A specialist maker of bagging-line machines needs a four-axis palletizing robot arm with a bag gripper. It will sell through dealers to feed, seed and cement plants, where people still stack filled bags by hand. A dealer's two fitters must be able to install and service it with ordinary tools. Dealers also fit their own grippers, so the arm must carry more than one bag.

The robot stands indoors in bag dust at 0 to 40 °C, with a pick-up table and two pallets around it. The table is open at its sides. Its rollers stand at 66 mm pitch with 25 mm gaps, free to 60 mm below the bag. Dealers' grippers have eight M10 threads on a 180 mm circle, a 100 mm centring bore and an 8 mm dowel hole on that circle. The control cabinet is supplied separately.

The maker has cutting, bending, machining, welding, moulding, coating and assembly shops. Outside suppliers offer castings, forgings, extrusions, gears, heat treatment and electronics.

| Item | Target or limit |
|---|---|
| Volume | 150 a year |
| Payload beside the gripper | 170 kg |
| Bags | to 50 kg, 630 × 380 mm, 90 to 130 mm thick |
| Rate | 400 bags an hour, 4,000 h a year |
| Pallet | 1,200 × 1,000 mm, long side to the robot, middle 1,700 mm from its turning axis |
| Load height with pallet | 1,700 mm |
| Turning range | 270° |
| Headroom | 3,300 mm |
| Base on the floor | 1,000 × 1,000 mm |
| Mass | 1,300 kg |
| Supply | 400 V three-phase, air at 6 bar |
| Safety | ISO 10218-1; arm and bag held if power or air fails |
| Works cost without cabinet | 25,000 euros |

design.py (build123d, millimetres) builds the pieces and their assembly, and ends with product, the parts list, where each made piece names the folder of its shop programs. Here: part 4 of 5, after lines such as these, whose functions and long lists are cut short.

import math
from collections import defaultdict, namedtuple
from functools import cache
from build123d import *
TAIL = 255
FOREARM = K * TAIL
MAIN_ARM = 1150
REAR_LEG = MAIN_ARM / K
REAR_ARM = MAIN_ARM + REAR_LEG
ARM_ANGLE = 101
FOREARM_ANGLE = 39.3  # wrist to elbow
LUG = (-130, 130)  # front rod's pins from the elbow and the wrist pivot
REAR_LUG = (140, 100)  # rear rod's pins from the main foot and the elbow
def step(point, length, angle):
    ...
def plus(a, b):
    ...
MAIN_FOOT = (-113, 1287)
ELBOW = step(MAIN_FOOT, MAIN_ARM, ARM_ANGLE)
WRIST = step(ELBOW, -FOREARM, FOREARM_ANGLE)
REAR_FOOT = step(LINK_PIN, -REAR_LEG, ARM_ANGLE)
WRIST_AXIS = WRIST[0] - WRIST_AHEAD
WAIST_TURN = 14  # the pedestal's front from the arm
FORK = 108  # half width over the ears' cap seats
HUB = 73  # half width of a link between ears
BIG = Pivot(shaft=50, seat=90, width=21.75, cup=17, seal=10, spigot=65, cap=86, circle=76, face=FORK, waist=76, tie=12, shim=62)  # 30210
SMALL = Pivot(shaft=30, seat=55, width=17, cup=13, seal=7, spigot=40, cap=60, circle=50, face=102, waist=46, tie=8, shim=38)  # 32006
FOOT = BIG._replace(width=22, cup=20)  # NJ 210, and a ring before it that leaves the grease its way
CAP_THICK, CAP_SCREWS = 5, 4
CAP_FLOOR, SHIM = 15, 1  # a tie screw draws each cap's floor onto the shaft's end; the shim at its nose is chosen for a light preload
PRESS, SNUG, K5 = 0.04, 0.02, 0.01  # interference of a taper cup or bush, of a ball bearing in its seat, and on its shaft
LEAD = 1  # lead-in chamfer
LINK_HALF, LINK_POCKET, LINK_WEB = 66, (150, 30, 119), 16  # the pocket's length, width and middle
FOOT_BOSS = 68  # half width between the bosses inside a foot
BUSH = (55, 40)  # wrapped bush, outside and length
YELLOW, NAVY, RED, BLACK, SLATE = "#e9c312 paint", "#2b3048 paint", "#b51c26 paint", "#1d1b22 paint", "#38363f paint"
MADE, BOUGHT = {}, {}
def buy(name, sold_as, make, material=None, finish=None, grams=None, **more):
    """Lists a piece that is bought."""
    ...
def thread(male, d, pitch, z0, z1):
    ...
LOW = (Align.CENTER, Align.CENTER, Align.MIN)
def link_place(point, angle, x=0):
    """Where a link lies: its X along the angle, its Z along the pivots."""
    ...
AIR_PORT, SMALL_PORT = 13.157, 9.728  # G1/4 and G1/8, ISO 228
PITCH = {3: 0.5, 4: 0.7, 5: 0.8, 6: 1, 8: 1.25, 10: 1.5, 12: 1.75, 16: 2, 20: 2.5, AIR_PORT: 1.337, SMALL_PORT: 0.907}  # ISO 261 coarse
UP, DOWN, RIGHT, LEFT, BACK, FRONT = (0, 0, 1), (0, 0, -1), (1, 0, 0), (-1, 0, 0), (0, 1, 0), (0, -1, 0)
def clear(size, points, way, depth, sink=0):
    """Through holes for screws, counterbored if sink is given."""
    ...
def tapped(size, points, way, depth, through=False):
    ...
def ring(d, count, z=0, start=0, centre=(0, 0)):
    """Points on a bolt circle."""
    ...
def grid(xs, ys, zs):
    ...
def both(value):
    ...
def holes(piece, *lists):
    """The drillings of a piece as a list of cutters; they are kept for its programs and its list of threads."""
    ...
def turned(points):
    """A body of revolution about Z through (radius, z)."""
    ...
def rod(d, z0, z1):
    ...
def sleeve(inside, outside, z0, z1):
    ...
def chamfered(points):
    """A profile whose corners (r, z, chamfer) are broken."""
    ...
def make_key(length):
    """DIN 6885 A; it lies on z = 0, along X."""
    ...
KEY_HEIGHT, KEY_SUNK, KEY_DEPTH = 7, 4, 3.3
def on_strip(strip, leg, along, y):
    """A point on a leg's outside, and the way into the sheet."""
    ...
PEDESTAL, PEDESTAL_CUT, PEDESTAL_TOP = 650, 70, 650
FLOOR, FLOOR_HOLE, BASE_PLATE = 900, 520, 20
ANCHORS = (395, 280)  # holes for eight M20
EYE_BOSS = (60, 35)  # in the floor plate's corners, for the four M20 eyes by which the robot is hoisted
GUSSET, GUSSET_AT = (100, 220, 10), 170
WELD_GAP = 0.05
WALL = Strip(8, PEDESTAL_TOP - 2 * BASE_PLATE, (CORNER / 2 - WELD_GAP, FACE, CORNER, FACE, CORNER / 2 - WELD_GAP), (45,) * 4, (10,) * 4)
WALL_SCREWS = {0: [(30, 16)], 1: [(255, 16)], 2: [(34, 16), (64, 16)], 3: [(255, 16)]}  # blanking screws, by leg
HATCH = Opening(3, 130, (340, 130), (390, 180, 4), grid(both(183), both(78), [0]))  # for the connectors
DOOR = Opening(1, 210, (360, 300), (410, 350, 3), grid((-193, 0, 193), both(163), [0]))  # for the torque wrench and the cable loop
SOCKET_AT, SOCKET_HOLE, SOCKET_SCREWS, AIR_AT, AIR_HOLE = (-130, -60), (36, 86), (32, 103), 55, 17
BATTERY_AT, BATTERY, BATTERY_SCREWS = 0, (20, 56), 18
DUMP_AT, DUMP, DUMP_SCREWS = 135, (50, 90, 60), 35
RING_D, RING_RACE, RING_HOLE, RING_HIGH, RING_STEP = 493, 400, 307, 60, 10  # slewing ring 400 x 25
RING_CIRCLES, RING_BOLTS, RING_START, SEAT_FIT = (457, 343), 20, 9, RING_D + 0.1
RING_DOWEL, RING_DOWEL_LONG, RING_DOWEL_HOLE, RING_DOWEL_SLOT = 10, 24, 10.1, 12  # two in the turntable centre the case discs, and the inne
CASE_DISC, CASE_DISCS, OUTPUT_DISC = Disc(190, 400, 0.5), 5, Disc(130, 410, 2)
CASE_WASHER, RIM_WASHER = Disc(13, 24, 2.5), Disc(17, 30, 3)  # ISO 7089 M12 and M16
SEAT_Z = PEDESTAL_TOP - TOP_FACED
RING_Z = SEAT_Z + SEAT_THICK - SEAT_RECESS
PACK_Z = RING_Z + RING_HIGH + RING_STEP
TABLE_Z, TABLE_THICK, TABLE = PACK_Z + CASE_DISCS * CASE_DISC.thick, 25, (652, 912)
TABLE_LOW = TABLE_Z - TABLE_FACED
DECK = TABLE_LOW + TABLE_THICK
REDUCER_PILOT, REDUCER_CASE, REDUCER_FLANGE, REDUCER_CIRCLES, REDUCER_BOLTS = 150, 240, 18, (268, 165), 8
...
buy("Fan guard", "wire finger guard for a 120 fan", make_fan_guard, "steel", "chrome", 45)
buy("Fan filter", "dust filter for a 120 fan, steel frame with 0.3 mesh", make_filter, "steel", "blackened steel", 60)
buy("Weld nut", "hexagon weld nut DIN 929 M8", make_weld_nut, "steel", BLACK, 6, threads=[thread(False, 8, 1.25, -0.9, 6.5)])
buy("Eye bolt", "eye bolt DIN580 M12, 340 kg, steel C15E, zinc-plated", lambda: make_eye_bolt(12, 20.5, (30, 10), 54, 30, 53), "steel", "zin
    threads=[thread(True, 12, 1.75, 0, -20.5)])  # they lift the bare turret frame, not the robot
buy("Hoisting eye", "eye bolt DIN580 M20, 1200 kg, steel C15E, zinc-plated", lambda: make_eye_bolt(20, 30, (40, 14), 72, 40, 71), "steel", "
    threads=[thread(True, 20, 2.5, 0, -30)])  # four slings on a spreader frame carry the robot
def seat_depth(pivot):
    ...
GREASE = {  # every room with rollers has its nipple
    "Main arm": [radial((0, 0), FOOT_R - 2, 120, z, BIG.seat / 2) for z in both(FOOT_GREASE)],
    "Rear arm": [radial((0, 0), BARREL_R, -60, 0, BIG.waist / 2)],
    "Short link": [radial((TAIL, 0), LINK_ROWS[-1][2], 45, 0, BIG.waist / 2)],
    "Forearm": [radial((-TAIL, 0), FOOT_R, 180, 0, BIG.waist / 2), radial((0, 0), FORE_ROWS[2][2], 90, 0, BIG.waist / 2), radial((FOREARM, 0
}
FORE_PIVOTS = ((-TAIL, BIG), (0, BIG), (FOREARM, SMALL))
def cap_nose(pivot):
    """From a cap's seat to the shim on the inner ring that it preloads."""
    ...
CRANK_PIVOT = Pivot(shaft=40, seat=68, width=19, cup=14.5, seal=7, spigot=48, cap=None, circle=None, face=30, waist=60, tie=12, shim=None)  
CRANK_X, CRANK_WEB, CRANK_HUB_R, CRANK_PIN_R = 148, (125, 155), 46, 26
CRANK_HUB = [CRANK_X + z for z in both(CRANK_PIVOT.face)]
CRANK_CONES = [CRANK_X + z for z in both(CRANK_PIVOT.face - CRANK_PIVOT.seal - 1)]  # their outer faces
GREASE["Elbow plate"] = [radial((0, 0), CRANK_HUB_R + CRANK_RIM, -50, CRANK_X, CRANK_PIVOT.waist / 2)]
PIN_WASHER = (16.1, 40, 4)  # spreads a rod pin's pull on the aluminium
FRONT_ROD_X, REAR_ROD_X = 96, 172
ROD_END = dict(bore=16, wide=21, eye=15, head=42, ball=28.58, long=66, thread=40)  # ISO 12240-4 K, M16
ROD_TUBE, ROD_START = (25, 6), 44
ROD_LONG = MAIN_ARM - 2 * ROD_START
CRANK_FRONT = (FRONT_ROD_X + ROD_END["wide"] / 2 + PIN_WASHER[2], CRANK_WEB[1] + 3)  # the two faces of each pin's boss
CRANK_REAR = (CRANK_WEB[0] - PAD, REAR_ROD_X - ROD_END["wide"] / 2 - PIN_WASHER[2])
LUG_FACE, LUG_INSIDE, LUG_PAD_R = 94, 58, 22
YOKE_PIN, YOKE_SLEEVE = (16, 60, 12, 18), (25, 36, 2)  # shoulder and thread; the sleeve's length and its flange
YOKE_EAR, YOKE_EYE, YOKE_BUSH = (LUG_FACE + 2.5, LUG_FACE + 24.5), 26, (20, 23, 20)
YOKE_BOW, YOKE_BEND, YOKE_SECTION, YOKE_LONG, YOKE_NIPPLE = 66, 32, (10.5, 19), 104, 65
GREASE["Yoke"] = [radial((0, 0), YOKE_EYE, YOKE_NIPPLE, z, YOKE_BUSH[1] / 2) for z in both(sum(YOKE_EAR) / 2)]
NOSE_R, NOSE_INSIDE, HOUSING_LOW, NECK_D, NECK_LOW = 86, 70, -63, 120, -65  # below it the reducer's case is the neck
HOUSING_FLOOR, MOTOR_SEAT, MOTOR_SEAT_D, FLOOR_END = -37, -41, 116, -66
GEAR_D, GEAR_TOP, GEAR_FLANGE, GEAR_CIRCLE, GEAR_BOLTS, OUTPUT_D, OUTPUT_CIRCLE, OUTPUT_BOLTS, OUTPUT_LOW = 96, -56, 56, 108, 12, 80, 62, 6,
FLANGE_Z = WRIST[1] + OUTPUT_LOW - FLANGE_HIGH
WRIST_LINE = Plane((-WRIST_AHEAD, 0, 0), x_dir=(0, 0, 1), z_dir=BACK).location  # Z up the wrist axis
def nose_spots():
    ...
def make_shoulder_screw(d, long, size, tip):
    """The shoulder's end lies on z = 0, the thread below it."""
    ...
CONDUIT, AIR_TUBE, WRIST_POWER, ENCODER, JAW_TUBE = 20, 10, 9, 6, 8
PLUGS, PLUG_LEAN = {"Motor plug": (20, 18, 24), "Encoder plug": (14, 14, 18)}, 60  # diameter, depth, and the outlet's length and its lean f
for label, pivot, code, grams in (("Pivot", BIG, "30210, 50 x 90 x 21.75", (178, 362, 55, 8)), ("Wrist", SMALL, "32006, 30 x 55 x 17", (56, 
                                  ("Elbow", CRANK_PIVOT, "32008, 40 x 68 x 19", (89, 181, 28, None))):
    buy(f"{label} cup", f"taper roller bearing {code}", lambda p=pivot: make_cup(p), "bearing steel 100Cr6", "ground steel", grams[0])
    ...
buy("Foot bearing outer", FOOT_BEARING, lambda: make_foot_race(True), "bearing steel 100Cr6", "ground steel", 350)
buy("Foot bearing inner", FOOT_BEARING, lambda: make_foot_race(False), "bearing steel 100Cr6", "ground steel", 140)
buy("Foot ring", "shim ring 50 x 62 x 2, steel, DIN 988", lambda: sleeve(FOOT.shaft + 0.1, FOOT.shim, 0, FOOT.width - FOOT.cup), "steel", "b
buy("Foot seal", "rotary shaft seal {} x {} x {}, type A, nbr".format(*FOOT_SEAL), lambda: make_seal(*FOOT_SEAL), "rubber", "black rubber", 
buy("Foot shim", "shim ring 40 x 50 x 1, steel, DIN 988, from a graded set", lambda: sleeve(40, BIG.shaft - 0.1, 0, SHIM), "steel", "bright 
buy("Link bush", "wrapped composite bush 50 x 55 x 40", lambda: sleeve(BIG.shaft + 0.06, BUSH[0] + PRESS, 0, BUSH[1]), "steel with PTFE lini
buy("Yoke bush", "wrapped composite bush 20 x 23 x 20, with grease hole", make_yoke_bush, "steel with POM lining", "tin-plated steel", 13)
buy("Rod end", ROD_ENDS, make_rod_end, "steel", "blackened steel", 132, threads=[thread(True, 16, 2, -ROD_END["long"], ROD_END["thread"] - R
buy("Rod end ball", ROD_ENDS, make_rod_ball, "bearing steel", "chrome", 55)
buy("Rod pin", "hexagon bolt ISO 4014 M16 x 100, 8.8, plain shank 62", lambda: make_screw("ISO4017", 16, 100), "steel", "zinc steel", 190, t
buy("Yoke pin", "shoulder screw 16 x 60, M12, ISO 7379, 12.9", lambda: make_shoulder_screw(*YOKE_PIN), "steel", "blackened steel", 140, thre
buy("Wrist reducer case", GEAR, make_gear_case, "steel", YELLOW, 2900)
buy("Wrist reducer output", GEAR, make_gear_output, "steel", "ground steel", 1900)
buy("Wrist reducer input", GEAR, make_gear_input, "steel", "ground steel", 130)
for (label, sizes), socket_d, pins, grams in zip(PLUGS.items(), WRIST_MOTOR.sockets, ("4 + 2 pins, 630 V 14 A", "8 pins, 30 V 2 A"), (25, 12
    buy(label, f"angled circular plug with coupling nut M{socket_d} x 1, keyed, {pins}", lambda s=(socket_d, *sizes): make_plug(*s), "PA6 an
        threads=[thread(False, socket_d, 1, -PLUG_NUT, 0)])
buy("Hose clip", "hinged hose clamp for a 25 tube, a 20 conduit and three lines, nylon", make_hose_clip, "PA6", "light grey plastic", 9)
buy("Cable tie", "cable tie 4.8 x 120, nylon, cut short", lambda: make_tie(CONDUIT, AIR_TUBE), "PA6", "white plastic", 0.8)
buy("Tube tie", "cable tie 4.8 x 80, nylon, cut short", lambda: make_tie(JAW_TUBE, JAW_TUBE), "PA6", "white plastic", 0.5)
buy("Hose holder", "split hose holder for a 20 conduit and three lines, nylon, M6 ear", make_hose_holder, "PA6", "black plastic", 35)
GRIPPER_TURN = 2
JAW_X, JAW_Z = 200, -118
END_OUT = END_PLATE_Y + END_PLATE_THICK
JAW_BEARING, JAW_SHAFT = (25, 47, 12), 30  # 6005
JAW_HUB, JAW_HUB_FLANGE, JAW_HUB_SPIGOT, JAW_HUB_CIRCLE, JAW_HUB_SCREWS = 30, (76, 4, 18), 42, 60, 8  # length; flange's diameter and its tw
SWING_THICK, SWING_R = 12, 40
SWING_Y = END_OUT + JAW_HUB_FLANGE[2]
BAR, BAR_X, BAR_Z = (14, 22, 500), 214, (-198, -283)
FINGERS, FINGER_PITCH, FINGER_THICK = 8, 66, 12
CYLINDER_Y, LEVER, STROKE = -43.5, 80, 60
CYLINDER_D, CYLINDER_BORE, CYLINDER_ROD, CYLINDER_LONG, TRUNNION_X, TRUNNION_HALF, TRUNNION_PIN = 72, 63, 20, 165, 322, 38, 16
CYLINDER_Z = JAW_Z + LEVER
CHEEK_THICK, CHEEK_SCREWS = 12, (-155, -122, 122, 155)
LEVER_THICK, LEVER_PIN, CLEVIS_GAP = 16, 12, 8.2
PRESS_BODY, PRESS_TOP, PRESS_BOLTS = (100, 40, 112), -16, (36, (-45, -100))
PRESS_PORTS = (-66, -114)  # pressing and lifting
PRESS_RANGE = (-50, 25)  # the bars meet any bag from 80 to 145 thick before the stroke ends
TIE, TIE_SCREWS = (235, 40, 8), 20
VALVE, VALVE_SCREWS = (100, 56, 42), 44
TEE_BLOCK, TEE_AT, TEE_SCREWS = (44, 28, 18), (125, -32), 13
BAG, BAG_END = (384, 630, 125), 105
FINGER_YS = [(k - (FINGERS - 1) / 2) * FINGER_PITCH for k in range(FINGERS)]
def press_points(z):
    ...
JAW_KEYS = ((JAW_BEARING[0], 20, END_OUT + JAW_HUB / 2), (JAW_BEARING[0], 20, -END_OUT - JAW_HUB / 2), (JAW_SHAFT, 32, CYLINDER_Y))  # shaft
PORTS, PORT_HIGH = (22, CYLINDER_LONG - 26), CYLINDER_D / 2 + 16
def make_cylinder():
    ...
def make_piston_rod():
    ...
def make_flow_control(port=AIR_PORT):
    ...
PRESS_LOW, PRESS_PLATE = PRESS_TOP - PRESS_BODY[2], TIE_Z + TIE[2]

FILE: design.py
GUIDES, PRESS_PISTON = ((-22, 12), (0, 12), (22, 12)), PRESS_TOP - 32


def make_press_cylinder():
    """In (x, z) of the gripper, its back on z = 0."""
    wide, thick, long = PRESS_BODY
    with BuildPart() as body:
        with Locations((0, PRESS_TOP - long / 2, 0)):
            Box(wide, long, thick, align=LOW)
        with Locations(Location((0, 0, thick / 2), (-90, 0, 0))):
            add([Pos(x, 0) * rod(d + 0.1, PRESS_LOW, PRESS_TOP - 6) for x, d in GUIDES] + [rod(25, PRESS_PISTON - 12 + PRESS_RANGE[0], PRESS_PISTON + PRESS_RANGE[1])], mode=Mode.SUBTRACT)
        add(holes("Press cylinder", clear(6, press_points(thick), DOWN, thick, 7), tapped(SMALL_PORT, grid([-wide / 2], PRESS_PORTS, [thick / 2]), RIGHT, 10)), mode=Mode.SUBTRACT)
    return body.part


def make_press_rods():
    thick = PRESS_BODY[1]
    with BuildPart() as rods:
        with Locations(Location((0, 0, thick / 2), (-90, 0, 0))):
            add([Pos(x, 0) * rod(d, PRESS_PLATE + 5, PRESS_PISTON) for x, d in GUIDES] + [rod(24.9, PRESS_PISTON - 12, PRESS_PISTON)])
            with Locations((0, 0, PRESS_PLATE)):
                Box(PRESS_BODY[0] - 10, thick - 6, 10, align=LOW)
        add(holes("Press rods", tapped(6, grid(both(TIE_SCREWS), [PRESS_PLATE], [thick / 2]), BACK, 10)), mode=Mode.SUBTRACT)
    return rods.part


def make_valves():
    long, wide, high = VALVE
    with BuildPart() as island:
        Box(long, wide, 14, align=LOW)
        with Locations((0, 0, 14)), GridLocations(23, 1, 3, 1):
            Box(21, wide, high - 14, align=LOW)
        add([Pos(-23, 0) * rod(CONDUIT + 8, high, high + 14), Pos(23, 0) * rod(AIR_TUBE + 6, high, high + 14)])  # plug and air inlet
        add(holes("Valve island", clear(5, grid(both(VALVE_SCREWS), [0], [14]), DOWN, 14)), mode=Mode.SUBTRACT)
    return island.part


def make_tee_block():
    """Two passages along X, each with a branch in an edge; its back lies on z = 0."""
    long, high, thick = TEE_BLOCK
    with BuildPart() as block:
        Box(long, high, thick, align=LOW)
        fillet(block.edges().filter_by(Axis.X).group_by(Axis.Z)[-1], 3)
        add(holes("Tee block", clear(4, grid(both(TEE_SCREWS), [0], [thick]), DOWN, thick)), mode=Mode.SUBTRACT)
    return block.part


def make_bag():
    wide, long, high = BAG
    with BuildPart() as bag:
        with BuildSketch(Plane.XZ.offset(-long / 2)):
            RectangleRounded(wide, high, 52)
        extrude(amount=long)
        with BuildSketch(Plane.YZ):
            Rectangle(long - 2 * BAG_END, high + 2)
            with GridLocations(long - 2 * BAG_END, 1, 2, 1):
                Ellipse(BAG_END - 1, high / 2 + 0.5)
        extrude(amount=wide, both=True, mode=Mode.INTERSECT)
    return bag.part


JAW_CYLINDER = "round air cylinder 63 x 60, front trunnion, rod clevis, magnetic piston with reed switches, cushioned, 1870 N at 6 bar"
buy("Jaw cylinder", JAW_CYLINDER, make_cylinder, "aluminium", "aluminium", 1400)
buy("Jaw piston", JAW_CYLINDER, make_piston_rod, "steel", "chrome", 800)
buy("Flow control", "one-way flow control elbow G1/4, 8 mm tube, 10 bar", make_flow_control, "brass and PBT", "black plastic", 35, threads=[thread(True, AIR_PORT, PITCH[AIR_PORT], 0, -8)])
buy("Check valve", "pilot-operated check valve with flow control, elbow G1/4, 8 mm tube, 4 mm pilot, 10 bar", make_flow_control, "brass and PBT", "black plastic", 50,
    threads=[thread(True, AIR_PORT, PITCH[AIR_PORT], 0, -8)])  # it keeps a jaw shut until the opening side has pressure
for name, kind, grams in (("Press check valve", "pilot-operated check valve with flow control, 4 mm pilot,", 40), ("Press flow control", "one-way flow control", 28)):
    buy(name, f"{kind} elbow G1/8, 8 mm tube, 10 bar", lambda: make_flow_control(SMALL_PORT), "brass and PBT", "black plastic", grams, threads=[thread(True, SMALL_PORT, PITCH[SMALL_PORT], 0, -8)])
buy("Clevis pin", "shoulder screw ISO 7379 12 x 25, M10", lambda: make_shoulder_screw(LEVER_PIN, 25, 10, 16), "steel", "blackened steel", 42, threads=[thread(True, 10, 1.5, 0, -16)])
buy("Trunnion bush", "wrapped composite bush 16 x 18 x 12", lambda: sleeve(TRUNNION_PIN + 0.03, TRUNNION_PIN + 2 + PRESS, 0, CHEEK_THICK), "steel with PTFE lining", "tin-plated steel", 4)
buy_bearing("Jaw bearing", "ball bearing 6005-2RS, 25 x 47 x 12", JAW_BEARING, 80)
buy("Key 20", "parallel key DIN6885 A 8 x 7 x 20, steel C45", lambda: make_key(20), "steel C45", "bright steel", 8)
buy("Hub washer", "shaft end washer 8.4 x 34 x 3", lambda: sleeve(8.4, 34, 0, 3), "steel", "zinc steel", 20)
PRESS_CYLINDER = "guided air cylinder 25 x 75, twin guide rods, magnetic piston, 295 N at 6 bar"
buy("Press cylinder", PRESS_CYLINDER, make_press_cylinder, "aluminium", SLATE, 980)
buy("Press rods", PRESS_CYLINDER, make_press_rods, "steel", "chrome", 380)
buy("Valve island", "valve island with four 3/2 solenoid valves, normally venting, 24 V DC 2 W, silencers, keyed multipole plug, push-in ports", make_valves, "aluminium", "light grey plastic", 520)
buy("Tee block", "push-in double tee block for 8 mm tube, 10 bar", make_tee_block, "PBT", "black plastic", 45)
buy("Bag", "filled woven bag 630 x 384 x 125, 25 kg", make_bag, "PP", "white plastic", 25000, prop=True)


# ---------------------------------------------------------------- Screws, nuts and pins; a screw without a lock nut is set with threadlocker
def make_screw(kind, size, length):
    """The face that bears on the work lies on z = 0, the shank points down."""
    d, high = {"ISO4762": ({4: 7, 5: 8.5, 6: 10, 8: 13, 10: 16, 12: 18, 16: 24}.get(size), size), "ISO7380": ({4: 7.6, 5: 9.5, 6: 10.5, 8: 14, 10: 17.5}.get(size), 0.55 * size), "ISO4017": {10: (16, 6.4), 16: (24, 10)}.get(size)}[kind]
    shank = [(0, -length), (size / 2 - 0.6, -length), (size / 2, 0.6 - length), (size / 2, 0)]
    head = {"ISO4762": [(d / 2, 0), (d / 2, 0.9 * high), (d / 2 - 0.1 * high, high)], "ISO7380": [(d / 2, 0), (d / 2, 0.15 * high), (0.42 * d, 0.55 * high), (0.24 * d, high)], "ISO4017": [(size / 2, high)]}[kind]
    with BuildPart() as screw:
        add(turned([*shank, *head, (0, high)]))
        with BuildSketch(Plane.XY.offset(high)):
            RegularPolygon({"ISO4762": 0.4 * size, "ISO7380": 0.3 * size, "ISO4017": d / 2}[kind], 6, major_radius=False)
        extrude(amount=-high if kind == "ISO4017" else -0.55 * high, mode=Mode.ADD if kind == "ISO4017" else Mode.SUBTRACT)
    return screw.part


def make_nut(size, across, high, insert=0):
    with BuildPart() as nut:
        with BuildSketch():
            RegularPolygon(across / 2, 6, major_radius=False)
            Circle(size / 2, mode=Mode.SUBTRACT)
        extrude(amount=high)
        if insert:
            add(turned([(size / 2, high), (0.47 * across, high), (0.4 * across, high + insert), (size / 2, high + insert)]))
    return nut.part


def make_set_screw():
    with BuildPart() as screw:
        add(turned([(0, -10), (2, -10), (3, -9), (3, 0), (0, 0)]))
        with BuildSketch():
            RegularPolygon(1.5, 6, major_radius=False)
        extrude(amount=-3.5, mode=Mode.SUBTRACT)
    return screw.part


def dowel(d, length):
    return turned(chamfered([(0, 0), (d / 2, 0, d / 10), (d / 2, length, d / 10), (0, length)]))


buy("Lock nut M16", "ISO7040 M16", lambda: make_nut(16, 24, 14.8, 4.8))
buy("Lock nut M12", "ISO7040 M12", lambda: make_nut(12, 18, 10.8, 3.6), finish="black steel")
buy("Lock nut M4", "ISO10511 M4", lambda: make_nut(4, 7, 3.2, 1.8))
buy("Nut M16", "ISO4032 M16", lambda: make_nut(16, 24, 14.8), finish="black steel")
buy("Nut M12", "ISO4032 M12", lambda: make_nut(12, 18, 10.8), finish="black steel")
buy("Thin nut M16", "ISO4035 M16", lambda: make_nut(16, 24, 8))
buy("Thin nut M10", "ISO4035 M10", lambda: make_nut(10, 16, 5))
buy("Washer M10", "ISO7089 M10", lambda: sleeve(10.5, 20, 0, 2))
buy("Cover washer", "ISO7093 M8", lambda: sleeve(8.4, 24, 0, 2))
buy("Washer M12", "ISO7089 M12", lambda: sleeve(CASE_WASHER.bore, CASE_WASHER.outside, 0, CASE_WASHER.thick), finish="black steel")
buy("Washer M16", "ISO7089 M16", lambda: sleeve(RIM_WASHER.bore, RIM_WASHER.outside, 0, RIM_WASHER.thick), finish="black steel")
buy("Union nut", "ISO4035 M16x1.5", lambda: make_nut(16, 24, 8))
buy("Yoke stud", "ROD M16x120", lambda: rod(16, -120, 0))
buy("Set screw", "ISO4026 M6x10", make_set_screw)
for d, length in ((DOG_DOWEL, 40), (REDUCER_DOWEL, 40), (10, 36), (10, 24), (8, 24), (8, 18)):
    buy(f"Dowel {d}x{length}", f"ISO2338 {d}x{length}", lambda d=d, length=length: dowel(d, length))

# ---------------------------------------------------------------- Where each copy lies, what it moves with, and when it goes on
PLACES, BODIES, JOINS, STEPS = defaultdict(list), defaultdict(list), [], [[]]
HERE, FLIP = Location(), Rot(180, 0, 0)


def frame(origin, x, z):
    return Plane(origin, x_dir=x, z_dir=z).location


def key_seat(d, z):
    """The floor of a keyway on the +X side of a shaft along Z."""
    return frame((d / 2 - KEY_SUNK, 0, z), UP, RIGHT)


def point(where, p=(0, 0, 0)):
    return [round(v, 4) for v in (where * Pos(p)).position]


def toward(where, way):
    return [round(a - b, 4) for a, b in zip(point(where, way), point(where))]


def place(body, piece, *spots):
    names = [f"{piece}-{len(PLACES[piece]) + k + 1}" for k in range(len(spots))]
    PLACES[piece] += spots
    BODIES[body] += names
    return names


def fit(names, way=None, travel=None, **more):
    STEPS[-1].append({"put": names, **({"from": list(way), "travel": travel} if way else {}), **more})
    return names


def put(body, piece, spots, way=None, travel=None, **more):
    return fit(place(body, piece, *(spots if isinstance(spots, list) else [spots])), way, travel, **more)


def join(firsts, seconds, how):
    JOINS.extend([a, b, how] for a in firsts for b in seconds)


def begin():
    """Starts a group that is built on the bench."""
    STEPS.append([])


def end(name, way=None, travel=None, **more):
    steps = STEPS.pop()
    STEPS[-1].append({"group": name, "steps": steps})
    fit([f"@{name}"], way, travel, **more)


def screws(body, size, length, where, points, way, kind="ISO4762"):
    """Drives screws along the way; the points are where their heads bear."""
    name = {"ISO4762": "Screw", "ISO7380": "Button screw", "ISO4017": "Bolt"}[kind] + f" M{size}x{length}"
    if name not in BOUGHT:
        buy(name, f"{kind} M{size}x{length}", lambda: make_screw(kind, size, length), finish="black steel" if kind == "ISO4762" else "zinc steel")
    out = -Vector(way)
    return put(body, name, [where * Plane(tuple(p), z_dir=out).location for p in points], toward(where, out), length + 2)


def nipples(body, where, spots):
    """Their taper threads are tight with the hexagon half a turn off the metal."""
    for at, way, _ in spots:
        seat = where * Plane(at, z_dir=-Vector(way)).location
        put(body, "Grease nipple", seat * Pos(0, 0, 0.5), toward(seat, UP), 8)


def bearing(name, where, outer_body, inner_body, seat, travel=40):
    """Presses a sealed bearing in along -Z."""
    outer, inner = place(outer_body, f"{name} outer", where), place(inner_body, f"{name} inner", where)
    fit(outer + inner, toward(where, UP), travel)
    join(outer, seat, "press")
    return inner


BASE = Rot(0, 0, WAIST_TURN)
TOP = BASE * Pos(0, 0, PEDESTAL_TOP - BASE_PLATE)


EARTHS = {"base": TOP * frame((*BASE_EARTH, 0), LEFT, DOWN), "turret": frame((*TABLE_EARTH, DECK), BACK, UP)}


def earth_point(body):
    """A lug and a lock washer under a screw of their own, on a spot left bare of paint."""
    where = EARTHS[body]
    put(body, "Earth lug", where, toward(where, UP), 10)
    put(body, "Earth washer", where * Pos(0, 0, 1), toward(where, UP), 10)
    screws(body, 6, 12, where, [(0, 0, 2)], DOWN)

def build_pedestal():
    floor = put("base", "Floor plate", BASE)
    edge = PEDESTAL / 2 - PEDESTAL_CUT / 2
    start = TOP * frame((*step((-edge, edge), WELD_GAP, 225), 0), (-1, -1, 0), (1, -1, 0))
    rear = Rot(0, 0, 180) * start
    walls = put("base", "Pedestal front", start, UP, 50) + put("base", "Pedestal rear", rear, UP, 650)
    gussets = [put("base", "Gusset", BASE * Rot(0, 0, turn) * frame((PEDESTAL / 2, y + GUSSET[2] / 2, BASE_PLATE), RIGHT, FRONT), UP, 650)[0] for turn in (180, 270, 0, 90) for y in both(GUSSET_AT)]
    top = put("base", "Pedestal top", TOP, UP, 50)
    join(walls, floor + top, "weld")  # MAG fillets
    join(walls[:1], walls[1:], "weld")
    join(gussets, floor, "weld")
    join(gussets[:4], walls[:1], "weld")
    join(gussets[4:], walls[1:], "weld")
    corners = [BASE * Pos(p) for p in grid(both(ANCHORS[0]), both(ANCHORS[0]), [BASE_PLATE])]
    join(put("base", "Eye boss", corners, UP, 20), floor, "weld")
    stop = TOP * Rot(0, 0, STOP_ANGLE) * Pos(STOP_R, 0, BASE_PLATE)
    join(put("base", "Stop block", stop, UP, 30), top, "weld")
    put("base", "Hoisting eye", [corner * Pos(0, 0, EYE_BOSS[1]) * Rot(0, 0, turn) for corner, turn in zip(corners, (45, -45, -45, 45))], UP, 35)
    for leg, spots in WALL_SCREWS.items():
        screws("base", 8, 12, start, [on_strip(WALL, leg, *spot)[0] for spot in spots], on_strip(WALL, leg, 0, 0)[1], "ISO7380")
    for way in (1, -1):
        pocket = stop * stop_face(way, BUFFER_HIGH).offset(-BUFFER_POCKET[1]).location
        put("base", "Stop buffer", pocket, toward(pocket, UP), 25)
    put("base", "Waist switch", TOP * Rot(0, 0, SWITCH_ANGLE) * Pos(SWITCH_R, 0, BASE_PLATE), UP, 30)
    screws("base", 5, 16, TOP, switch_points(BASE_PLATE + 6), DOWN)
    join(put("base", "Dowel 10x36", [TOP * Pos(p) for p in ring(RING_CIRCLES[0], 2, 1)], UP, 30), top, "press")
    put("base", "Output disc", BASE * Pos(0, 0, REDUCER_Z - OUTPUT_DISC.thick), UP, 100)
    screws("base", 16, 40, TOP, rim_points(0), UP)
    put("base", "Washer M16", [BASE * Pos(p) for p in rim_points(REDUCER_Z)], UP, 30)
    put("base", "Nut M16", [BASE * Pos(p) for p in rim_points(REDUCER_Z + RIM_WASHER.thick)], UP, 30)
    put("base", "Bearing seat", BASE * Pos(0, 0, SEAT_Z), UP, 100)
    return [rear * opening_plane(opening).location for opening in (HATCH, DOOR)]


def close_pedestal():
    """The connector plate and the door go on when the waist's bolts are tight and the cables hang."""
    hatch, t = HATCH_AT, HATCH.lid[2]
    out = toward(hatch, UP)
    begin()
    put("base", "Connector plate", hatch)
    for name, x in zip(("Power socket", "Signal socket"), SOCKET_AT):
        put("base", name, hatch * Pos(x, 0, t), out, 30)
        screws("base", 4, 8, hatch, socket_points(x, t + 4), DOWN)
    put("base", "Battery case", hatch * Pos(BATTERY_AT, 0, t), out, BATTERY[1] + 5)
    screws("base", 4, 8, hatch, grid([BATTERY_AT], both(BATTERY_SCREWS), [t + 4]), DOWN)
    put("base", "Air inlet", hatch * Pos(AIR_AT, 0, t), out, 30)
    put("base", "Union nut", hatch * Pos(AIR_AT, 0, -8), toward(hatch, DOWN), 25)
    put("base", "Dump valve", hatch * Pos(DUMP_AT, 0), toward(hatch, DOWN), 20)
    screws("base", 5, 12, hatch, grid([DUMP_AT], both(DUMP_SCREWS), [t]), DOWN)
    end("connectors", out, DUMP[2] + 10)
    put("base", "Service door", DOOR_AT, toward(DOOR_AT, UP), 20)
    for where, opening in ((hatch, HATCH), (DOOR_AT, DOOR)):
        screws("base", 6, 12, where * Pos(0, 0, opening.lid[2]), opening.screws, DOWN)


def side_place(x):
    """For a piece drawn in (y, z), whose underside lies at x."""
    return frame((x, 0, 0), BACK, RIGHT)


def build_waist():
    begin()
    table = put("turret", "Turntable", Pos(0, 0, TABLE_LOW))
    join(put("turret", "Dowel 10x36", [Pos(p) for p in grid(both(RAIL_X), FRAME_DOWELS, [FRAME_FOOT - 20])], UP, 30), table, "press")
    join(put("turret", f"Dowel {DOG_DOWEL}x40", Pos(dog_points(TABLE_LOW - 19, [0])[0]), DOWN, 30), table, "press")
    put("turret", "Stop dog", Rot(0, 0, DOG_ANGLE) * side_place(STOP_R - DOG_THICK / 2) * Pos(0, TABLE_LOW), DOWN, 30)
    screws("turret", 16, 45, HERE, dog_points(TABLE_LOW - DOG_FOOT[1]), UP)
    for name, x in (("Near", -FRAME_OUT), ("Far", FRAME_IN)):
        put("turret", f"{name} side frame", side_place(x), UP, 30)
    screws("turret", 16, 50, HERE, grid(both(RAIL_X), FRAME_BOLTS, [TABLE_LOW]), UP)
    join(put("turret", f"Dowel {RING_DOWEL}x{RING_DOWEL_LONG}", [Pos(p) for p in ring_dowel_points(TABLE_Z - RING_DOWEL_LONG / 2)], DOWN, 30), table, "press")
    for k in range(CASE_DISCS):
        put("turret", "Case disc", Pos(0, 0, TABLE_Z - (k + 1) * CASE_DISC.thick), DOWN, 30)
    fit(place("turret", "Slewing ring inner", Pos(0, 0, RING_Z)) + place("base", "Slewing ring outer", BASE * Pos(0, 0, RING_Z)), DOWN, 150)
    screws("turret", 16, 80, HERE, ring(RING_CIRCLES[1], RING_BOLTS, PACK_Z - RING_HIGH, RING_START), UP)
    nipples("base", BASE * Pos(0, 0, RING_Z), RING_GREASE)
    begin()
    low = Pos(0, 0, REDUCER_Z)
    output = place("base", "Waist reducer output", BASE * low)
    fit(output + place("turret", "Waist reducer case", low) + place("waist input", "Waist reducer input", low * Rot(0, 0, pulley_turns(WAIST_BELT, WAIST_MOTOR_AT, (0, 0))[1])))
    join(put("base", f"Dowel {REDUCER_DOWEL}x40", [BASE * low * Pos(p) for p in reducer_points(-20, True)], DOWN, 45), output, "press")
    screws("turret", 12, 40, low, case_points(REDUCER_HIGH - REDUCER_FLANGE), UP)
    put("turret", "Washer M12", [low * Pos(p) for p in case_points(REDUCER_HIGH)], UP, 30)
    end("waist reducer", DOWN, 200)  # its short pilot is greased, and slides and rocks in the turntable
    put("turret", "Washer M12", [Pos(p) for p in case_points(TABLE_Z)], UP, 30)
    put("turret", "Nut M12", [Pos(p) for p in case_points(TABLE_Z + CASE_WASHER.thick)], UP, 30)
    end("waist", UP, 150)
    screws("base", 16, 100, TOP, ring(RING_CIRCLES[0], RING_BOLTS, 0, RING_START), UP)  # these and the next are reached through the door
    put("base", "Coupling hub", TOP, DOWN, 45)
    screws("base", 16, 40, TOP, reducer_points(0), UP)  # tightened last, where the slewing ring has put the output
    pulley("waist input", "Waist pulley", Pos(0, 0, MOTOR_Z - BIG_MOTOR.shaft_long) * Rot(0, 0, pulley_turns(WAIST_BELT, WAIST_MOTOR_AT, (0, 0))[1]), REDUCER_SHAFT, UP)
    begin()
    join(put("base", "Cable tube", TOP), put("base", "Tube flange", TOP, DOWN, 20), "weld")  # TIG fillet
    end("cable tube", DOWN, TUBE_LONG + 5)
    screws("base", 6, 18, TOP, ring(TUBE_CIRCLE, 4, -TUBE_FLANGE[1], 22.5), UP)
    for mouth in (TOP * Pos(0, 0, TUBE_LONG), TOP * Pos(0, 0, -TUBE_FLANGE[1] - 6) * FLIP):
        join(put("base", "Tube bush", mouth, toward(mouth, UP), 10), ["Cable tube-1"], "press")
    put("base", "Clamp post", TOP * Pos(BUNDLE_AT) * FLIP, DOWN, 20)
    put("base", "Bundle clamp", TOP * frame((0, 2 * LOOP_R, -BUNDLE_POST), (BUNDLE_AT[0], BUNDLE_AT[1] - 2 * LOOP_R, 0), UP), DOWN, 20)
    screws("base", 10, 20, TOP, [(*BUNDLE_AT, -BUNDLE_POST - 4)], UP)
    for body in EARTHS:
        earth_point(body)
    close_pedestal()


def pulley_turns(belt, small, large):
    """The turns at which the small and the large pulley mesh with the belt, and the belt's own."""
    turn = math.degrees(math.atan2(large[1] - small[1], large[0] - small[0]))
    return [turn + phase for phase in belt_phases(belt)] + [turn]


def pulley(body, name, where, bore_d, way):
    """Slides a pulley over its key, with its set screw, which is then driven onto the shaft."""
    begin()
    put(body, name, where)
    put(body, "Set screw", where * frame((0, bore_d / 2 + 10, PULLEY_LONG / 2), RIGHT, BACK), toward(where, BACK), 90)
    end(f"pulley {len(PLACES['Set screw'])}", toward(where, way), 70)


def motor_unit(axis, kind, where, turn, plug, mount="Motor plate"):
    """A motor on its plate with its pulley; where is the flange's face, with the motor above it."""
    put("turret", mount, where * Pos(0, 0, -MOTOR_PLATE[2]))
    fit(place("turret", f"{kind} motor", where * Rot(0, 0, plug)) + place(f"{axis} rotor", f"{kind} rotor", where * Rot(0, 0, turn)), toward(where, UP), 80)
    screws("turret", 8, 25, where, motor_points(BIG_MOTOR, MOTOR_FLANGE), DOWN)
    pulley(f"{axis} rotor", "Motor pulley", where * Rot(0, 0, turn) * Pos(0, 0, -BIG_MOTOR.shaft_long), BIG_MOTOR.shaft, DOWN)


def belt_on(name, where, turn):
    put("turret", name, where * Rot(0, 0, turn) * Pos(0, 0, (PULLEY_LONG - BELT_WIDE) / 2 - BIG_MOTOR.shaft_long), in_place="threaded")


def screw_unit(screw, where, span, nut_at, turn, names):
    """A ball screw with its nut, its two plates and its pulley. nut_at places the nut's flange."""
    plate_name, bearing_name, lid_name, lock_name, pulley_name, far_name = names
    axis, fixed, out, back = screw.name.lower(), screw.fixed, toward(where, UP), toward(where, DOWN)
    spun, carriage = where * Rot(0, 0, turn), f"{screw.name.lower()} carriage"
    shaft_ = place(f"{axis} screw", f"{screw.name} screw", spun)
    fit(shaft_ + place(carriage, f"{screw.name} nut", nut_at))
    bracket = put(carriage, f"{screw.name} nut bracket", nut_at, toward(nut_at, DOWN), 520)
    screws(carriage, screw.bolt, 25 + 5 * (screw.bolt > 8), nut_at, nut_points(screw, screw.thick), DOWN, "ISO7380")  # low heads leave the stop ring its travel
    nipples(carriage, nut_at, [nut_port(screw)])
    pins = [nut_at * frame((x, RUNNER_HIGH - 12, BRACKET_THICK / 2 - screw.bracket), RIGHT, BACK) for x in both(BRACKET_DOWELS)]
    join(put(carriage, "Dowel 10x24", pins, toward(nut_at, BACK), 20), bracket, "press")
    begin()
    near = put("turret", plate_name, where)
    inner = bearing(bearing_name, where, "turret", f"{axis} screw", near, fixed.top + 8)
    put("turret", lid_name, where * Pos(0, 0, fixed.top + LID_GAP), out, 20)
    screws("turret", 8, 25, where, lid_points(fixed, fixed.top + LID_GAP + LID_THICK), DOWN)
    join(put("turret", f"{screw.name} stop ring", where * Pos(0, 0, fixed.back - STOP_RING), back, 20), near, "glue")
    end(f"{axis} bearing", out, 150)
    put(f"{axis} screw", lock_name, spun * Pos(0, 0, fixed.bearing[2]), out, 70)
    join(put(f"{axis} screw", "Key 32", spun * key_seat(PULLEY_BORE, fixed.top + PULLEY_OUT + PULLEY_LONG - 20), toward(spun, RIGHT), 10), shaft_, "press")
    pulley(f"{axis} screw", pulley_name, spun * Pos(0, 0, fixed.top + PULLEY_OUT), PULLEY_BORE, UP)
    seat = where * Pos(0, 0, -span - FLOAT_LIP - FLOAT_PLAY - FLOAT[2])
    floating = place(f"{axis} screw", "Floating bearing inner", seat)
    begin()
    far = put("turret", far_name, where * Pos(0, 0, -span) * Rot(0, 180, 0))
    fit(place("turret", "Floating bearing outer", seat) + floating, back, 25)
    join(put("turret", f"{screw.name} stop ring", where * Pos(0, 0, -span), out, 20), far, "glue")
    end(f"{axis} end", back, 85)
    join(floating + inner, shaft_, "press")
    join(put(f"{axis} screw", "Circlip", seat * Pos(0, 0, -1.55), in_place="opened"), shaft_, "snap")
    return shaft_, spun


def screw_brake(shaft_, spun):
    top = Pos(0, 0, -LIFT_SPAN - FLOAT_PLATE)
    join(put("lift screw", "Key 20", spun * key_seat(BRAKE_BORE, -BRAKE_KEY), toward(spun, RIGHT), 10), shaft_, "press")
    hub = place("lift screw", "Screw brake hub", spun * top * FLIP)
    fit(place("turret", "Screw brake", BRAKE_AT) + hub, UP, 45)
    join(hub, shaft_, "press")
    screws("turret", 6, 70, BRAKE_AT, brake_points(BRAKE[1]), DOWN)


def limit_place(switch):
    return side_place(FRAME_OUT) * Pos(switch.at) * Rot(0, 0, switch.turn)


def fit_switches():
    put("lift carriage", "Lift cam", LIFT_CARRIAGE * side_place(CARRIAGE_HALF), RIGHT, 20)
    screws("lift carriage", 6, 16, LIFT_CARRIAGE, cam_points(CARRIAGE_HALF + CAM_THICK), LEFT, "ISO7380")
    for name, switch in LIMITS.items():
        where = limit_place(switch)
        lever = place(f"{name.lower()} roller", "Switch lever", where * Rot(0, 0, -switch.way * LIMIT_LEANS[0]))
        fit(place("turret", "Home switch" if "home" in name else "Limit switch", where) + lever, RIGHT, 20)
        screws("turret", 4, 25, side_place(FRAME_OUT), limit_points(switch, LIMIT[2]), DOWN)


REACH_AXIS = frame((0, REACH_SHOULDER, BED_Z), RIGHT, FRONT)
LIFT_AXIS = frame((0, UPRIGHT_Y, LIFT_SHOULDER), RIGHT, DOWN)
BRAKE_AT = LIFT_AXIS * Pos(0, 0, -LIFT_SPAN - FLOAT_PLATE) * Rot(0, 180, 0)
REACH_MOTOR = REACH_AXIS * frame((0, -centres(REACH_BELT), REACH_SCREW.fixed.top), BACK, DOWN)
REACH_CARRIAGE = frame((0, MAIN_FOOT[0], BED_Z + RUNNER_HIGH), LEFT, UP)
LIFT_CARRIAGE = frame((0, UPRIGHT_Y - RUNNER_HIGH, REAR_FOOT[1]), RIGHT, FRONT)


def build_deck():
    """What stands on the deck under the drives."""
    put("turret", "Deck post", Pos(*DECK_POST_AT, DECK), UP, 20)
    inside = COVER_HALF - SKIN - SIDE_BRACKET.lengths[0]
    for side in (1, -1):
        cover_bracket("Side bracket", SIDE_BRACKET, SIDE_NUTS, frame((side * inside, SIDE_SCREW[0] - side * SIDE_BRACKET.width / 2, DECK), (side, 0, 0), UP), UP, 100)
    screws("turret", 8, 16, HERE, side_bracket_points(DECK + SIDE_BRACKET.thickness), DOWN)


def build_drives():
    small, large, turn = pulley_turns(REACH_BELT, (0, 0), (1, 0))
    begin()
    screw_unit(REACH_SCREW, REACH_AXIS, REACH_SPAN, frame((0, MAIN_FOOT[0] - REACH_NUT + REACH_SCREW.thick, BED_Z), RIGHT, FRONT), 90 - large,
               ("Front plate", "Thrust bearing", "Bearing lid", "Screw lock nut", "Reach pulley", "Tail support"))
    begin()
    motor_unit("reach", "Axis", REACH_MOTOR, small, 0)
    end("reach motor", FRONT, 260)
    put("turret", "Washer M10", [REACH_MOTOR * Pos(p) for p in post_points((0, 0), -MOTOR_PLATE[2] - 2)], FRONT, 10)
    screws("turret", 10, 30, REACH_MOTOR, post_points((0, 0), -MOTOR_PLATE[2] - 2), UP)
    belt_on("Reach belt", REACH_MOTOR, turn)
    end("reach drive", UP, 400)
    small, large, turn = pulley_turns(LIFT_BELT, LIFT_MOTOR_AT, (0, UPRIGHT_Y))
    begin()
    screw_brake(*screw_unit(LIFT_SCREW, LIFT_AXIS, LIFT_SPAN, frame((0, UPRIGHT_Y, REAR_FOOT[1] + LIFT_NUT - LIFT_SCREW.thick), LEFT, UP), -large,
                            ("Foot plate", "Lift bearing", "Lift bearing lid", "Lift lock nut", "Screw pulley", "Top beam")))
    end("lift drive", BACK, 250)
    for g in GROOVES:
        for side in (1, -1):
            screws("turret", g.size, g.screw, HERE, [(side * (FRAME_OUT - g.sink), *p) for p in g.bolts], (-side, 0, 0))
    waist = pulley_turns(WAIST_BELT, WAIST_MOTOR_AT, (0, 0))
    for kind, at, posts, mount, turns in (("Waist", WAIST_MOTOR_AT, post_points(WAIST_MOTOR_AT, 0), "Motor plate", waist), ("Lift", LIFT_MOTOR_AT, lift_post_points(0), "Lift motor plate", (small, large, turn))):
        where, axis = Pos(*at, MOTOR_Z), kind.lower()
        put("turret", "Motor post", [Pos(0, 0, DECK) * Pos(p) for p in posts], UP, 30)
        begin()
        motor_unit(axis, kind, where, turns[0], 180, mount)
        end(f"{axis} motor", path=[[-8, 0, 0]] * (kind == "Waist") + [[0, 0, 320]])
        put("turret", "Washer M10", [Pos(0, 0, MOTOR_Z) * Pos(p) for p in posts], UP, 10)
        screws("turret", 10, 90, Pos(0, 0, MOTOR_Z + 2), posts, DOWN)
        belt_on(f"{kind} belt", where, turns[2])
    put("turret", "Bundle clamp", frame((0, 0, DECK + DECK_POST + 4), (*DECK_POST_AT, 0), UP), path=[[0, 0, 2], [0, 120, 0], [0, 0, 350]])
    screws("turret", 10, 20, HERE, [(*DECK_POST_AT, DECK + DECK_POST + 4)], DOWN)
    put("turret", "Jack block", Pos(*JACK_AT, DECK), UP, 30)
    screws("turret", 8, 90, HERE, jack_points(DECK + JACK[2]), DOWN)
    jack = frame((JACK_AT[0], LIFT_MOTOR_AT[1] + LIFT_PLATE_END, MOTOR_Z - MOTOR_PLATE[2] / 2), RIGHT, BACK)
    begin()
    screws("turret", 10, 70, jack, [(0, 0, 70)], DOWN, "ISO4017")
    put("turret", "Thin nut M10", jack * Pos(0, 0, JACK_GAP + JACK[1]), FRONT, 60)
    end("jack screw", BACK, 55)


PLATES = {}


def build_slide(axis, where, rail, middle):
    body, out = f"{axis} carriage", toward(where, UP)
    for x in both(RAIL_X):
        seat = where * Pos(x, middle, -RUNNER_HIGH)
        put("turret", f"{axis.capitalize()} rail", seat, out if axis == "reach" else toward(where, (x / RAIL_X, 0, 0)), 40)
        if axis == "reach":
            screws("turret", 8, 30, seat, grid([0], rail_holes(rail), [RAIL_HIGH - RAIL_SINK]), DOWN)
        else:  # from behind, where the driver has room
            screws("turret", 8, 120, seat, grid([0], rail_holes(rail), [UPRIGHT_Y - FRAME_END]), UP)
        runners = [where * Pos(x, CARRIAGE_SHIFT + way * RUNNER_AT, -RUNNER_HIGH) * Rot(0, 0, 90 - 90 * way) for way in (-1, 1)]
        for runner in runners:
            put(body, "Runner", runner, toward(where, BACK), 520)
        for runner in runners:
            nipples(body, runner, [runner_port(1)])
    begin()
    table = PLATES[axis] = put(body, "Carriage plate", where)
    join(put(body, "Dowel 8x24", [where * Pos(x, 0, CARRIAGE_THICK - 12) for x in both(BLOCK_OUT - BLOCK_THICK / 2)], out, 20), table, "press")
    put(body, "Shaft block", [where * frame((side * (BLOCK_OUT - BLOCK_THICK), 0, CARRIAGE_THICK + BLOCK_HIGH), (0, side, 0), (side, 0, 0)) for side in (1, -1)], out, 20)
    screws(body, 12, 50, where, block_points(0), UP)
    end(body, out, 60)
    screws(body, 8, 30, where, runner_points(CARRIAGE_THICK - 9), DOWN)
    screws(body, 12, 35, where, nut_bracket_points(CARRIAGE_THICK - 13), DOWN)


def fit_braces():
    for side in (1, -1):
        out, face = (side, 0, 0), FRAME_OUT + PACKER[2]
        flat = lambda x, thick: side_place(side * (x + thick / 2) - thick / 2)
        put("turret", "Brace packer", [flat(FRAME_OUT, PACKER[2]) * Pos(middle) for middle in PACKERS], out, 150)
        put("turret", "Brace", flat(face, BRACE_THICK), out, 110)
        screws("turret", 16, 80, side_place(0), packer_points(side * (face + BRACE_THICK)), (0, 0, -side), "ISO4017")


def sides(where):
    return [where, where * FLIP]


def pivot_bearings(label, pivot, where, face, body, link, carrier, spacer=None):
    """Presses two taper roller bearings and their seals into a link; their inner rings go with the shaft's carrier."""
    cones = []
    for side in sides(where):
        seat, out = side * Pos(0, 0, face - seat_depth(pivot)), toward(side, UP)
        if spacer and cones:
            put(carrier, spacer, seat * FLIP, out, 45)
        cup = place(body, f"{label} cup", seat)
        cones += place(carrier, f"{label} cone", seat)
        fit(cup + cones[-1:], out, 45)
        join(cup + put(body, f"{label} seal", side * Pos(0, 0, face - 0.5) * FLIP, out, 20), link, "press")
    return cones


def foot_bearings(arm):
    """Presses a cylindrical roller bearing between two seals into each leg of the main arm."""
    for side in sides(MAIN):
        seat, out = side * Pos(0, 0, FORK - seat_depth(FOOT)), toward(side, UP)
        join(put("main arm", "Foot seal", side * Pos(0, 0, FOOT_BOSS), out, 45), arm, "press")
        bearing("Foot bearing", seat, "main arm", "reach carriage", arm, 45)
        put("reach carriage", "Foot ring", seat * Pos(0, 0, FOOT.cup), out, 20)
        join(put("main arm", "Pivot seal", side * Pos(0, 0, FORK - 0.5) * FLIP, out, 20), arm, "press")

def pin_up(body, where, shaft_name, pivot, face, caps):
    """Pushes a shaft through, and ties to its ends the two caps that set its bearings."""
    put(body, shaft_name, where, LEFT, 2 * face + 5)
    for side, name in zip(sides(where), caps):
        put(body, "Pivot shim" if pivot is BIG else "Wrist shim", side * Pos(0, 0, face - cap_nose(pivot) - SHIM), toward(side, UP), 55)
        if shaft_name == "Foot shaft":
            put(body, "Foot shim", side * Pos(0, 0, face - CAP_FLOOR - SHIM), toward(side, UP), 25)
        put(body, name, side * Pos(0, 0, face), toward(side, UP), 55)
        if name != "Elbow trunnion":
            screws(body, pivot.tie, 25, side, [(0, 0, face + CAP_THICK - pivot.tie - 1)], DOWN)
        screws(body, 5, 16, side, ring(pivot.circle, CAP_SCREWS, face + CAP_THICK, 45), DOWN, "ISO7380")
        BOUGHT["Button screw M5x16"][1]["finish"] = "black steel"


MAIN, REAR, LINK, FORE = link_place(MAIN_FOOT, ARM_ANGLE), link_place(REAR_FOOT, ARM_ANGLE), link_place(MAIN_FOOT, FOREARM_ANGLE), link_place(ELBOW, FOREARM_ANGLE + 180)
ALONG_ARM = toward(MAIN, RIGHT)


def build_arms():
    caps = ("Pivot cap", "Pivot cap")
    begin()
    pivot_bearings("Pivot", BIG, REAR, FORK, "rear arm", put("rear arm", "Rear arm", REAR), "lift carriage")
    nipples("rear arm", REAR, GREASE["Rear arm"])
    end("rear arm", ALONG_ARM, 300)
    pin_up("lift carriage", link_place(REAR_FOOT, 0), "Foot shaft", BIG, BLOCK_OUT, caps)
    begin()
    link = put("short link", "Short link", LINK)
    pivot_bearings("Pivot", BIG, LINK * Pos(TAIL, 0), HUB, "short link", link, "rear arm")
    for side in sides(LINK):
        join(put("short link", "Link bush", side * Pos(0, 0, LINK_HALF - LEAD - BUSH[1]), toward(side, UP), 50), link, "press")
    nipples("short link", LINK, GREASE["Short link"])
    end("short link", (0, -0.8, 0.6), 300)
    pin_up("rear arm", REAR * Pos(REAR_LEG, 0), "Arm shaft", BIG, FORK, caps)
    begin()
    foot_bearings(put("main arm", "Main arm", MAIN))
    nipples("main arm", MAIN, GREASE["Main arm"])
    end("main arm", toward(MAIN, (0.94, 0.342, 0)), 300)
    pin_up("reach carriage", link_place(MAIN_FOOT, 0), "Foot shaft", BIG, BLOCK_OUT, caps)
    begin()
    arm = put("forearm", "Forearm", FORE)
    for (x, pivot), label, carrier in zip(FORE_PIVOTS, ("Pivot", "Pivot", "Wrist"), ("rear arm", "main arm", "wrist")):
        pivot_bearings(label, pivot, FORE * Pos(x, 0), HUB, "forearm", arm, carrier)
    nipples("forearm", FORE, GREASE["Forearm"])
    end("forearm", ALONG_ARM, 300)
    pin_up("rear arm", REAR * Pos(REAR_ARM, 0), "Arm shaft", BIG, FORK, caps)
    pin_up("main arm", MAIN * Pos(MAIN_ARM, 0), "Arm shaft", BIG, FORK, ("Elbow trunnion", "Pivot cap"))


HOUSING = link_place(WRIST, 0)
WRIST_FRAME = HOUSING * WRIST_LINE
WRIST_SERVO = Pos(0, WRIST_AXIS, WRIST[1] + MOTOR_SEAT) * Rot(0, 0, 180)  # its sockets face the nose, away from the forearm
PLUGS_AT = [WRIST_SERVO * frame(servo_socket(WRIST_MOTOR, encoder), UP, BACK) * Rot(0, 0, PLUG_LEAN) for encoder in (False, True)]
GRIPPER = Pos(0, WRIST_AXIS, FLANGE_Z) * Rot(0, 0, GRIPPER_TURN)


def build_wrist():
    begin()
    put("wrist", "Wrist housing", HOUSING)
    for spot, way in nose_spots():
        screws("wrist", 5, 12, HOUSING, [spot], way, "ISO7380")
    spun = GRIPPER * Pos(0, 0, WRIST[1] - FLANGE_Z)
    gear = place("wrist rotor", "Wrist reducer input", WRIST_FRAME)
    fit(place("wrist", "Wrist reducer case", WRIST_FRAME) + place("gripper", "Wrist reducer output", spun) + gear, DOWN, 70)
    screws("wrist", 6, 70, WRIST_FRAME, ring(GEAR_CIRCLE, GEAR_BOLTS, NECK_LOW - GEAR_FLANGE), UP)
    seat = WRIST_FRAME * Pos(0, 0, MOTOR_SEAT)
    rotor = place("wrist rotor", "Wrist rotor", seat)
    fit(place("wrist", "Wrist motor", WRIST_SERVO) + rotor, UP, 240)
    screws("wrist", 6, 25, seat, motor_points(WRIST_MOTOR, MOTOR_FLANGE), DOWN)
    for name, where in zip(PLUGS, PLUGS_AT):
        put("wrist", name, where, FRONT, 40)
    end("wrist", (0, -0.9, -0.436), 200)
    pin_up("wrist", HOUSING, "Wrist shaft", SMALL, SMALL.face, ("Wrist cap", "Wrist cap"))


CRANK = link_place(ELBOW, 0)
REAR_ROD = link_place(plus(MAIN_FOOT, REAR_LUG), ARM_ANGLE, REAR_ROD_X)
FRONT_ROD = link_place(plus(WRIST, LUG), FOREARM_ANGLE, FRONT_ROD_X)
ALONG_X = frame((0, 0, 0), UP, RIGHT)  # turns a piece's Z along a link
FRONT_CLIPS = [FRONT_ROD * Pos(x, 0) * ALONG_X * Rot(0, 0, 126) for x in (1090, 975, 820, 630, 390, 260)]  # the lines lie outboard, clear of the forearm
REAR_CLIPS = [REAR_ROD * Pos(x, 0) * ALONG_X * Rot(0, 0, 180) for x in (260, 610, 960)]
HOLDERS = (frame((FRAME_OUT, *FRAME_HOLDER), UP, RIGHT), frame((CARRIAGE_HALF + ROD_BRACKET_THICK, *plus(MAIN_FOOT, BRACKET_HOLDER)), DOWN, RIGHT))


def rod_end(body, where, carrier):
    """Screws a rod end with its lock nut into the tube that lies along +X."""
    begin()
    eye = where * frame((0, 0, 0), FRONT, LEFT)
    fit(place(body, "Rod end", eye) + place(carrier, "Rod end ball", eye))
    put(body, "Thin nut M16", where * Pos(ROD_START - 8, 0) * ALONG_X, toward(where, RIGHT), 40)
    end(f"rod end {len(PLACES['Rod end'])}", toward(where, LEFT), 30)


def pin_washer(where, z, way):
    put("elbow plate", "Pin washer", where * Pos(0, 0, z), way, 70)


def build_levelling():
    wide, washer = ROD_END["wide"] / 2, PIN_WASHER[2]
    front_pin, rear_pin = CRANK * Pos(LUG), CRANK * Pos(REAR_LUG)
    begin()
    crank = put("elbow plate", "Elbow plate", CRANK)
    cones = pivot_bearings("Elbow", CRANK_PIVOT, CRANK * Pos(0, 0, CRANK_X), CRANK_PIVOT.face, "elbow plate", crank, "main arm", "Bearing spacer")
    nipples("elbow plate", CRANK, GREASE["Elbow plate"])
    pin_washer(rear_pin, CRANK_REAR[0] - washer, LEFT)
    put("elbow plate", "Rod pin", rear_pin * Pos(0, 0, CRANK_REAR[0] - washer) * FLIP, LEFT, 102)
    pin_washer(rear_pin, CRANK_REAR[1], RIGHT)
    end("elbow plate", RIGHT, 70)
    join(cones, ["Elbow trunnion-1"], "press")
    put("main arm", "End washer", CRANK * Pos(0, 0, CRANK_CONES[1]), RIGHT, 15)
    screws("main arm", BIG.tie, 100, CRANK, [(0, 0, CRANK_HUB[1])], DOWN)
    bracket = link_place(MAIN_FOOT, 0, CARRIAGE_HALF)
    pins = [bracket * Pos(y, -BLOCK_HIGH - CARRIAGE_THICK / 2, -12) for y in EDGE_DOWELS]
    join(put("reach carriage", "Dowel 10x24", pins, RIGHT, 20), PLATES["reach"], "press")
    begin()
    tube = put("rear rod", "Levelling rod", REAR_ROD * Pos(ROD_START, 0) * ALONG_X)
    for clip in REAR_CLIPS:
        join(put("rear rod", "Hose clip", clip, ALONG_ARM, ROD_LONG), tube, "clamp")
    rod_end("rear rod", REAR_ROD, "reach carriage")
    rod_end("rear rod", REAR_ROD * Pos(MAIN_ARM, 0) * Rot(0, 0, 180), "elbow plate")
    put("reach carriage", "Rod spacer", REAR_ROD * Pos(0, 0, wide), RIGHT, 20)
    put("reach carriage", "Rod bracket", bracket, RIGHT, 20)
    put("reach carriage", "Rod pin", REAR_ROD * Pos(0, 0, -wide) * FLIP, LEFT, 102)
    put("reach carriage", "Lock nut M16", bracket * Pos(*REAR_LUG, ROD_BRACKET_THICK), RIGHT, 35)
    end("rear rod", RIGHT, 200)
    screws("reach carriage", 10, 30, bracket, grid(EDGE_BOLTS, [-BLOCK_HIGH - CARRIAGE_THICK / 2], [ROD_BRACKET_THICK]), DOWN)
    for body, holder in zip(("turret", "reach carriage"), HOLDERS):
        put(body, "Hose holder", holder, RIGHT, 20)
        screws(body, 6, 18, holder, [(0, 0, 6)], DOWN)
    pin_washer(rear_pin, REAR_ROD_X + wide, RIGHT)
    put("elbow plate", "Lock nut M16", rear_pin * Pos(0, 0, REAR_ROD_X + wide + washer), RIGHT, 40)
    yoke_at, start = link_place(plus(WRIST, LUG), FOREARM_ANGLE), FOREARM - ROD_START - ROD_LONG
    begin()
    yoke = put("front rod", "Yoke", yoke_at)
    for side, turn in zip(sides(yoke_at), (YOKE_NIPPLE, -YOKE_NIPPLE)):
        join(put("front rod", "Yoke bush", side * Pos(0, 0, YOKE_EAR[0] + 1) * Rot(0, 0, turn), toward(side, UP), 25), yoke, "press")
        put("wrist", "Yoke sleeve", side * Pos(0, 0, LUG_FACE), toward(side, DOWN), 30)
    nipples("front rod", yoke_at, GREASE["Yoke"])
    along = toward(FRONT_ROD, RIGHT)
    put("front rod", "Yoke stud", FRONT_ROD * Pos(YOKE_LONG + 95, 0) * ALONG_X, along, 35)
    for x in (YOKE_LONG, start - 8):
        put("front rod", "Thin nut M16", FRONT_ROD * Pos(x, 0) * ALONG_X, along, 100)
    tube = put("front rod", "Levelling rod", FRONT_ROD * Pos(start, 0) * ALONG_X, along, 35)
    for clip in FRONT_CLIPS[::-1]:
        join(put("front rod", "Hose clip", clip, along, ROD_LONG), tube, "clamp")
    rod_end("front rod", FRONT_ROD * Pos(FOREARM, 0) * Rot(0, 0, 180), "elbow plate")
    end("front rod", toward(FRONT_ROD, BACK), 150)
    for side in sides(yoke_at):
        put("wrist", "Yoke pin", side * Pos(0, 0, LUG_FACE + YOKE_SLEEVE[0] - YOKE_PIN[1]), toward(side, UP), 80)
        put("wrist", "Washer M12", side * Pos(0, 0, LUG_INSIDE) * FLIP, toward(side, DOWN), 20)
        put("wrist", "Lock nut M12", side * Pos(0, 0, LUG_INSIDE - 2.5) * FLIP, toward(side, DOWN), 20)
    pin_washer(front_pin, CRANK_FRONT[0] - washer, UP)
    put("elbow plate", "Rod pin", front_pin * Pos(0, 0, FRONT_ROD_X - wide) * FLIP, LEFT, 102)
    pin_washer(front_pin, CRANK_FRONT[1], RIGHT)
    put("elbow plate", "Lock nut M16", front_pin * Pos(0, 0, CRANK_FRONT[1] + washer), RIGHT, 35)


JAWS = (("far", 1), ("near", -1))


def upright(y, way=1):
    """For a piece drawn in (x, z) of the gripper whose underside lies at y; way is the side on which it stands."""
    return GRIPPER * frame((0, y, 0), (-way, 0, 0), (0, way, 0))


def jaw_axis(side):
    return GRIPPER * frame((side * JAW_X, 0, JAW_Z), UP, BACK)


def cylinder_axis(side):
    return GRIPPER * frame((side * TRUNNION_X, CYLINDER_Y, CYLINDER_Z), UP, (side, 0, 0))


JAW_TEES, PRESS_TEES = [upright(way * END_OUT, way) * Pos(-TEE_AT[0], TEE_AT[1]) for way in (-1, 1)]


def press_fittings(way):
    return [upright(way * END_OUT, way) * frame((-PRESS_BODY[0] / 2, z, PRESS_BODY[1] / 2), UP, LEFT) for z in PRESS_PORTS]


def build_jaw(name, side):
    """Hubs, swing arms, bars and fingers on a jaw shaft."""
    body, axis = f"{name} jaw", jaw_axis(side)
    flat = lambda y, t: GRIPPER * frame((0, y + side * t / 2, 0), (side, 0, 0), (0, -side, 0))
    for end_ in sides(axis):
        out = toward(end_, UP)
        join(put(body, "Key 20", end_ * key_seat(JAW_BEARING[0], JAW_KEYS[0][2]), UP, 8), BODIES[body][:1], "press")
        put(body, "Jaw hub", end_ * Pos(0, 0, END_OUT), out, 40)
        put(body, "Hub washer", end_ * Pos(0, 0, END_OUT + JAW_HUB), out, 10)
        screws(body, 8, 18, end_, [(0, 0, END_OUT + JAW_HUB + 3)], DOWN)
    for end_, way in zip(sides(axis), (1, -1)):
        put(body, "Swing arm", flat(way * (SWING_Y + SWING_THICK / 2), SWING_THICK) * Pos(JAW_X, JAW_Z), toward(end_, UP), 30)
        screws(body, 5, 25, end_, ring(JAW_HUB_CIRCLE, JAW_HUB_SCREWS, SWING_Y + SWING_THICK, 22.5), DOWN)
    inward = toward(GRIPPER, (-side, 0, 0))
    put(body, "Finger bar", [GRIPPER * Pos(side * (BAR_X + BAR[0] / 2), 0, z) for z in BAR_Z], inward, 20)
    screws(body, 6, 25, GRIPPER, grid([side * BAR_X], both(SWING_Y + SWING_THICK / 2), BAR_Z), (side, 0, 0), "ISO7380")
    put(body, "Finger", [flat(y, FINGER_THICK) for y in FINGER_YS], DOWN, 180)
    screws(body, 6, 25, GRIPPER, grid([side * (BAR_X + BAR[0])], FINGER_YS, BAR_Z), (-side, 0, 0), "ISO7380")
    BOUGHT["Button screw M6x25"][1]["finish"] = "black steel"


def flow_controls(side):
    return [cylinder_axis(side) * frame((CYLINDER_D / 2, 0, z), UP, RIGHT) for z in PORTS]


def build_cheek(y, way):
    where = upright(y - CHEEK_THICK / 2)
    begin()
    cheek = put("gripper", "Cylinder cheek", where)
    join(put("gripper", "Trunnion bush", [where * Pos(x, CYLINDER_Z) for x in both(TRUNNION_X)], way, 15), cheek, "press")
    end(f"cheek {len(PLACES['Cylinder cheek'])}", way, 20)
    screws("gripper", 6, 25, GRIPPER, grid(CHEEK_SCREWS, [y], [0]), DOWN)
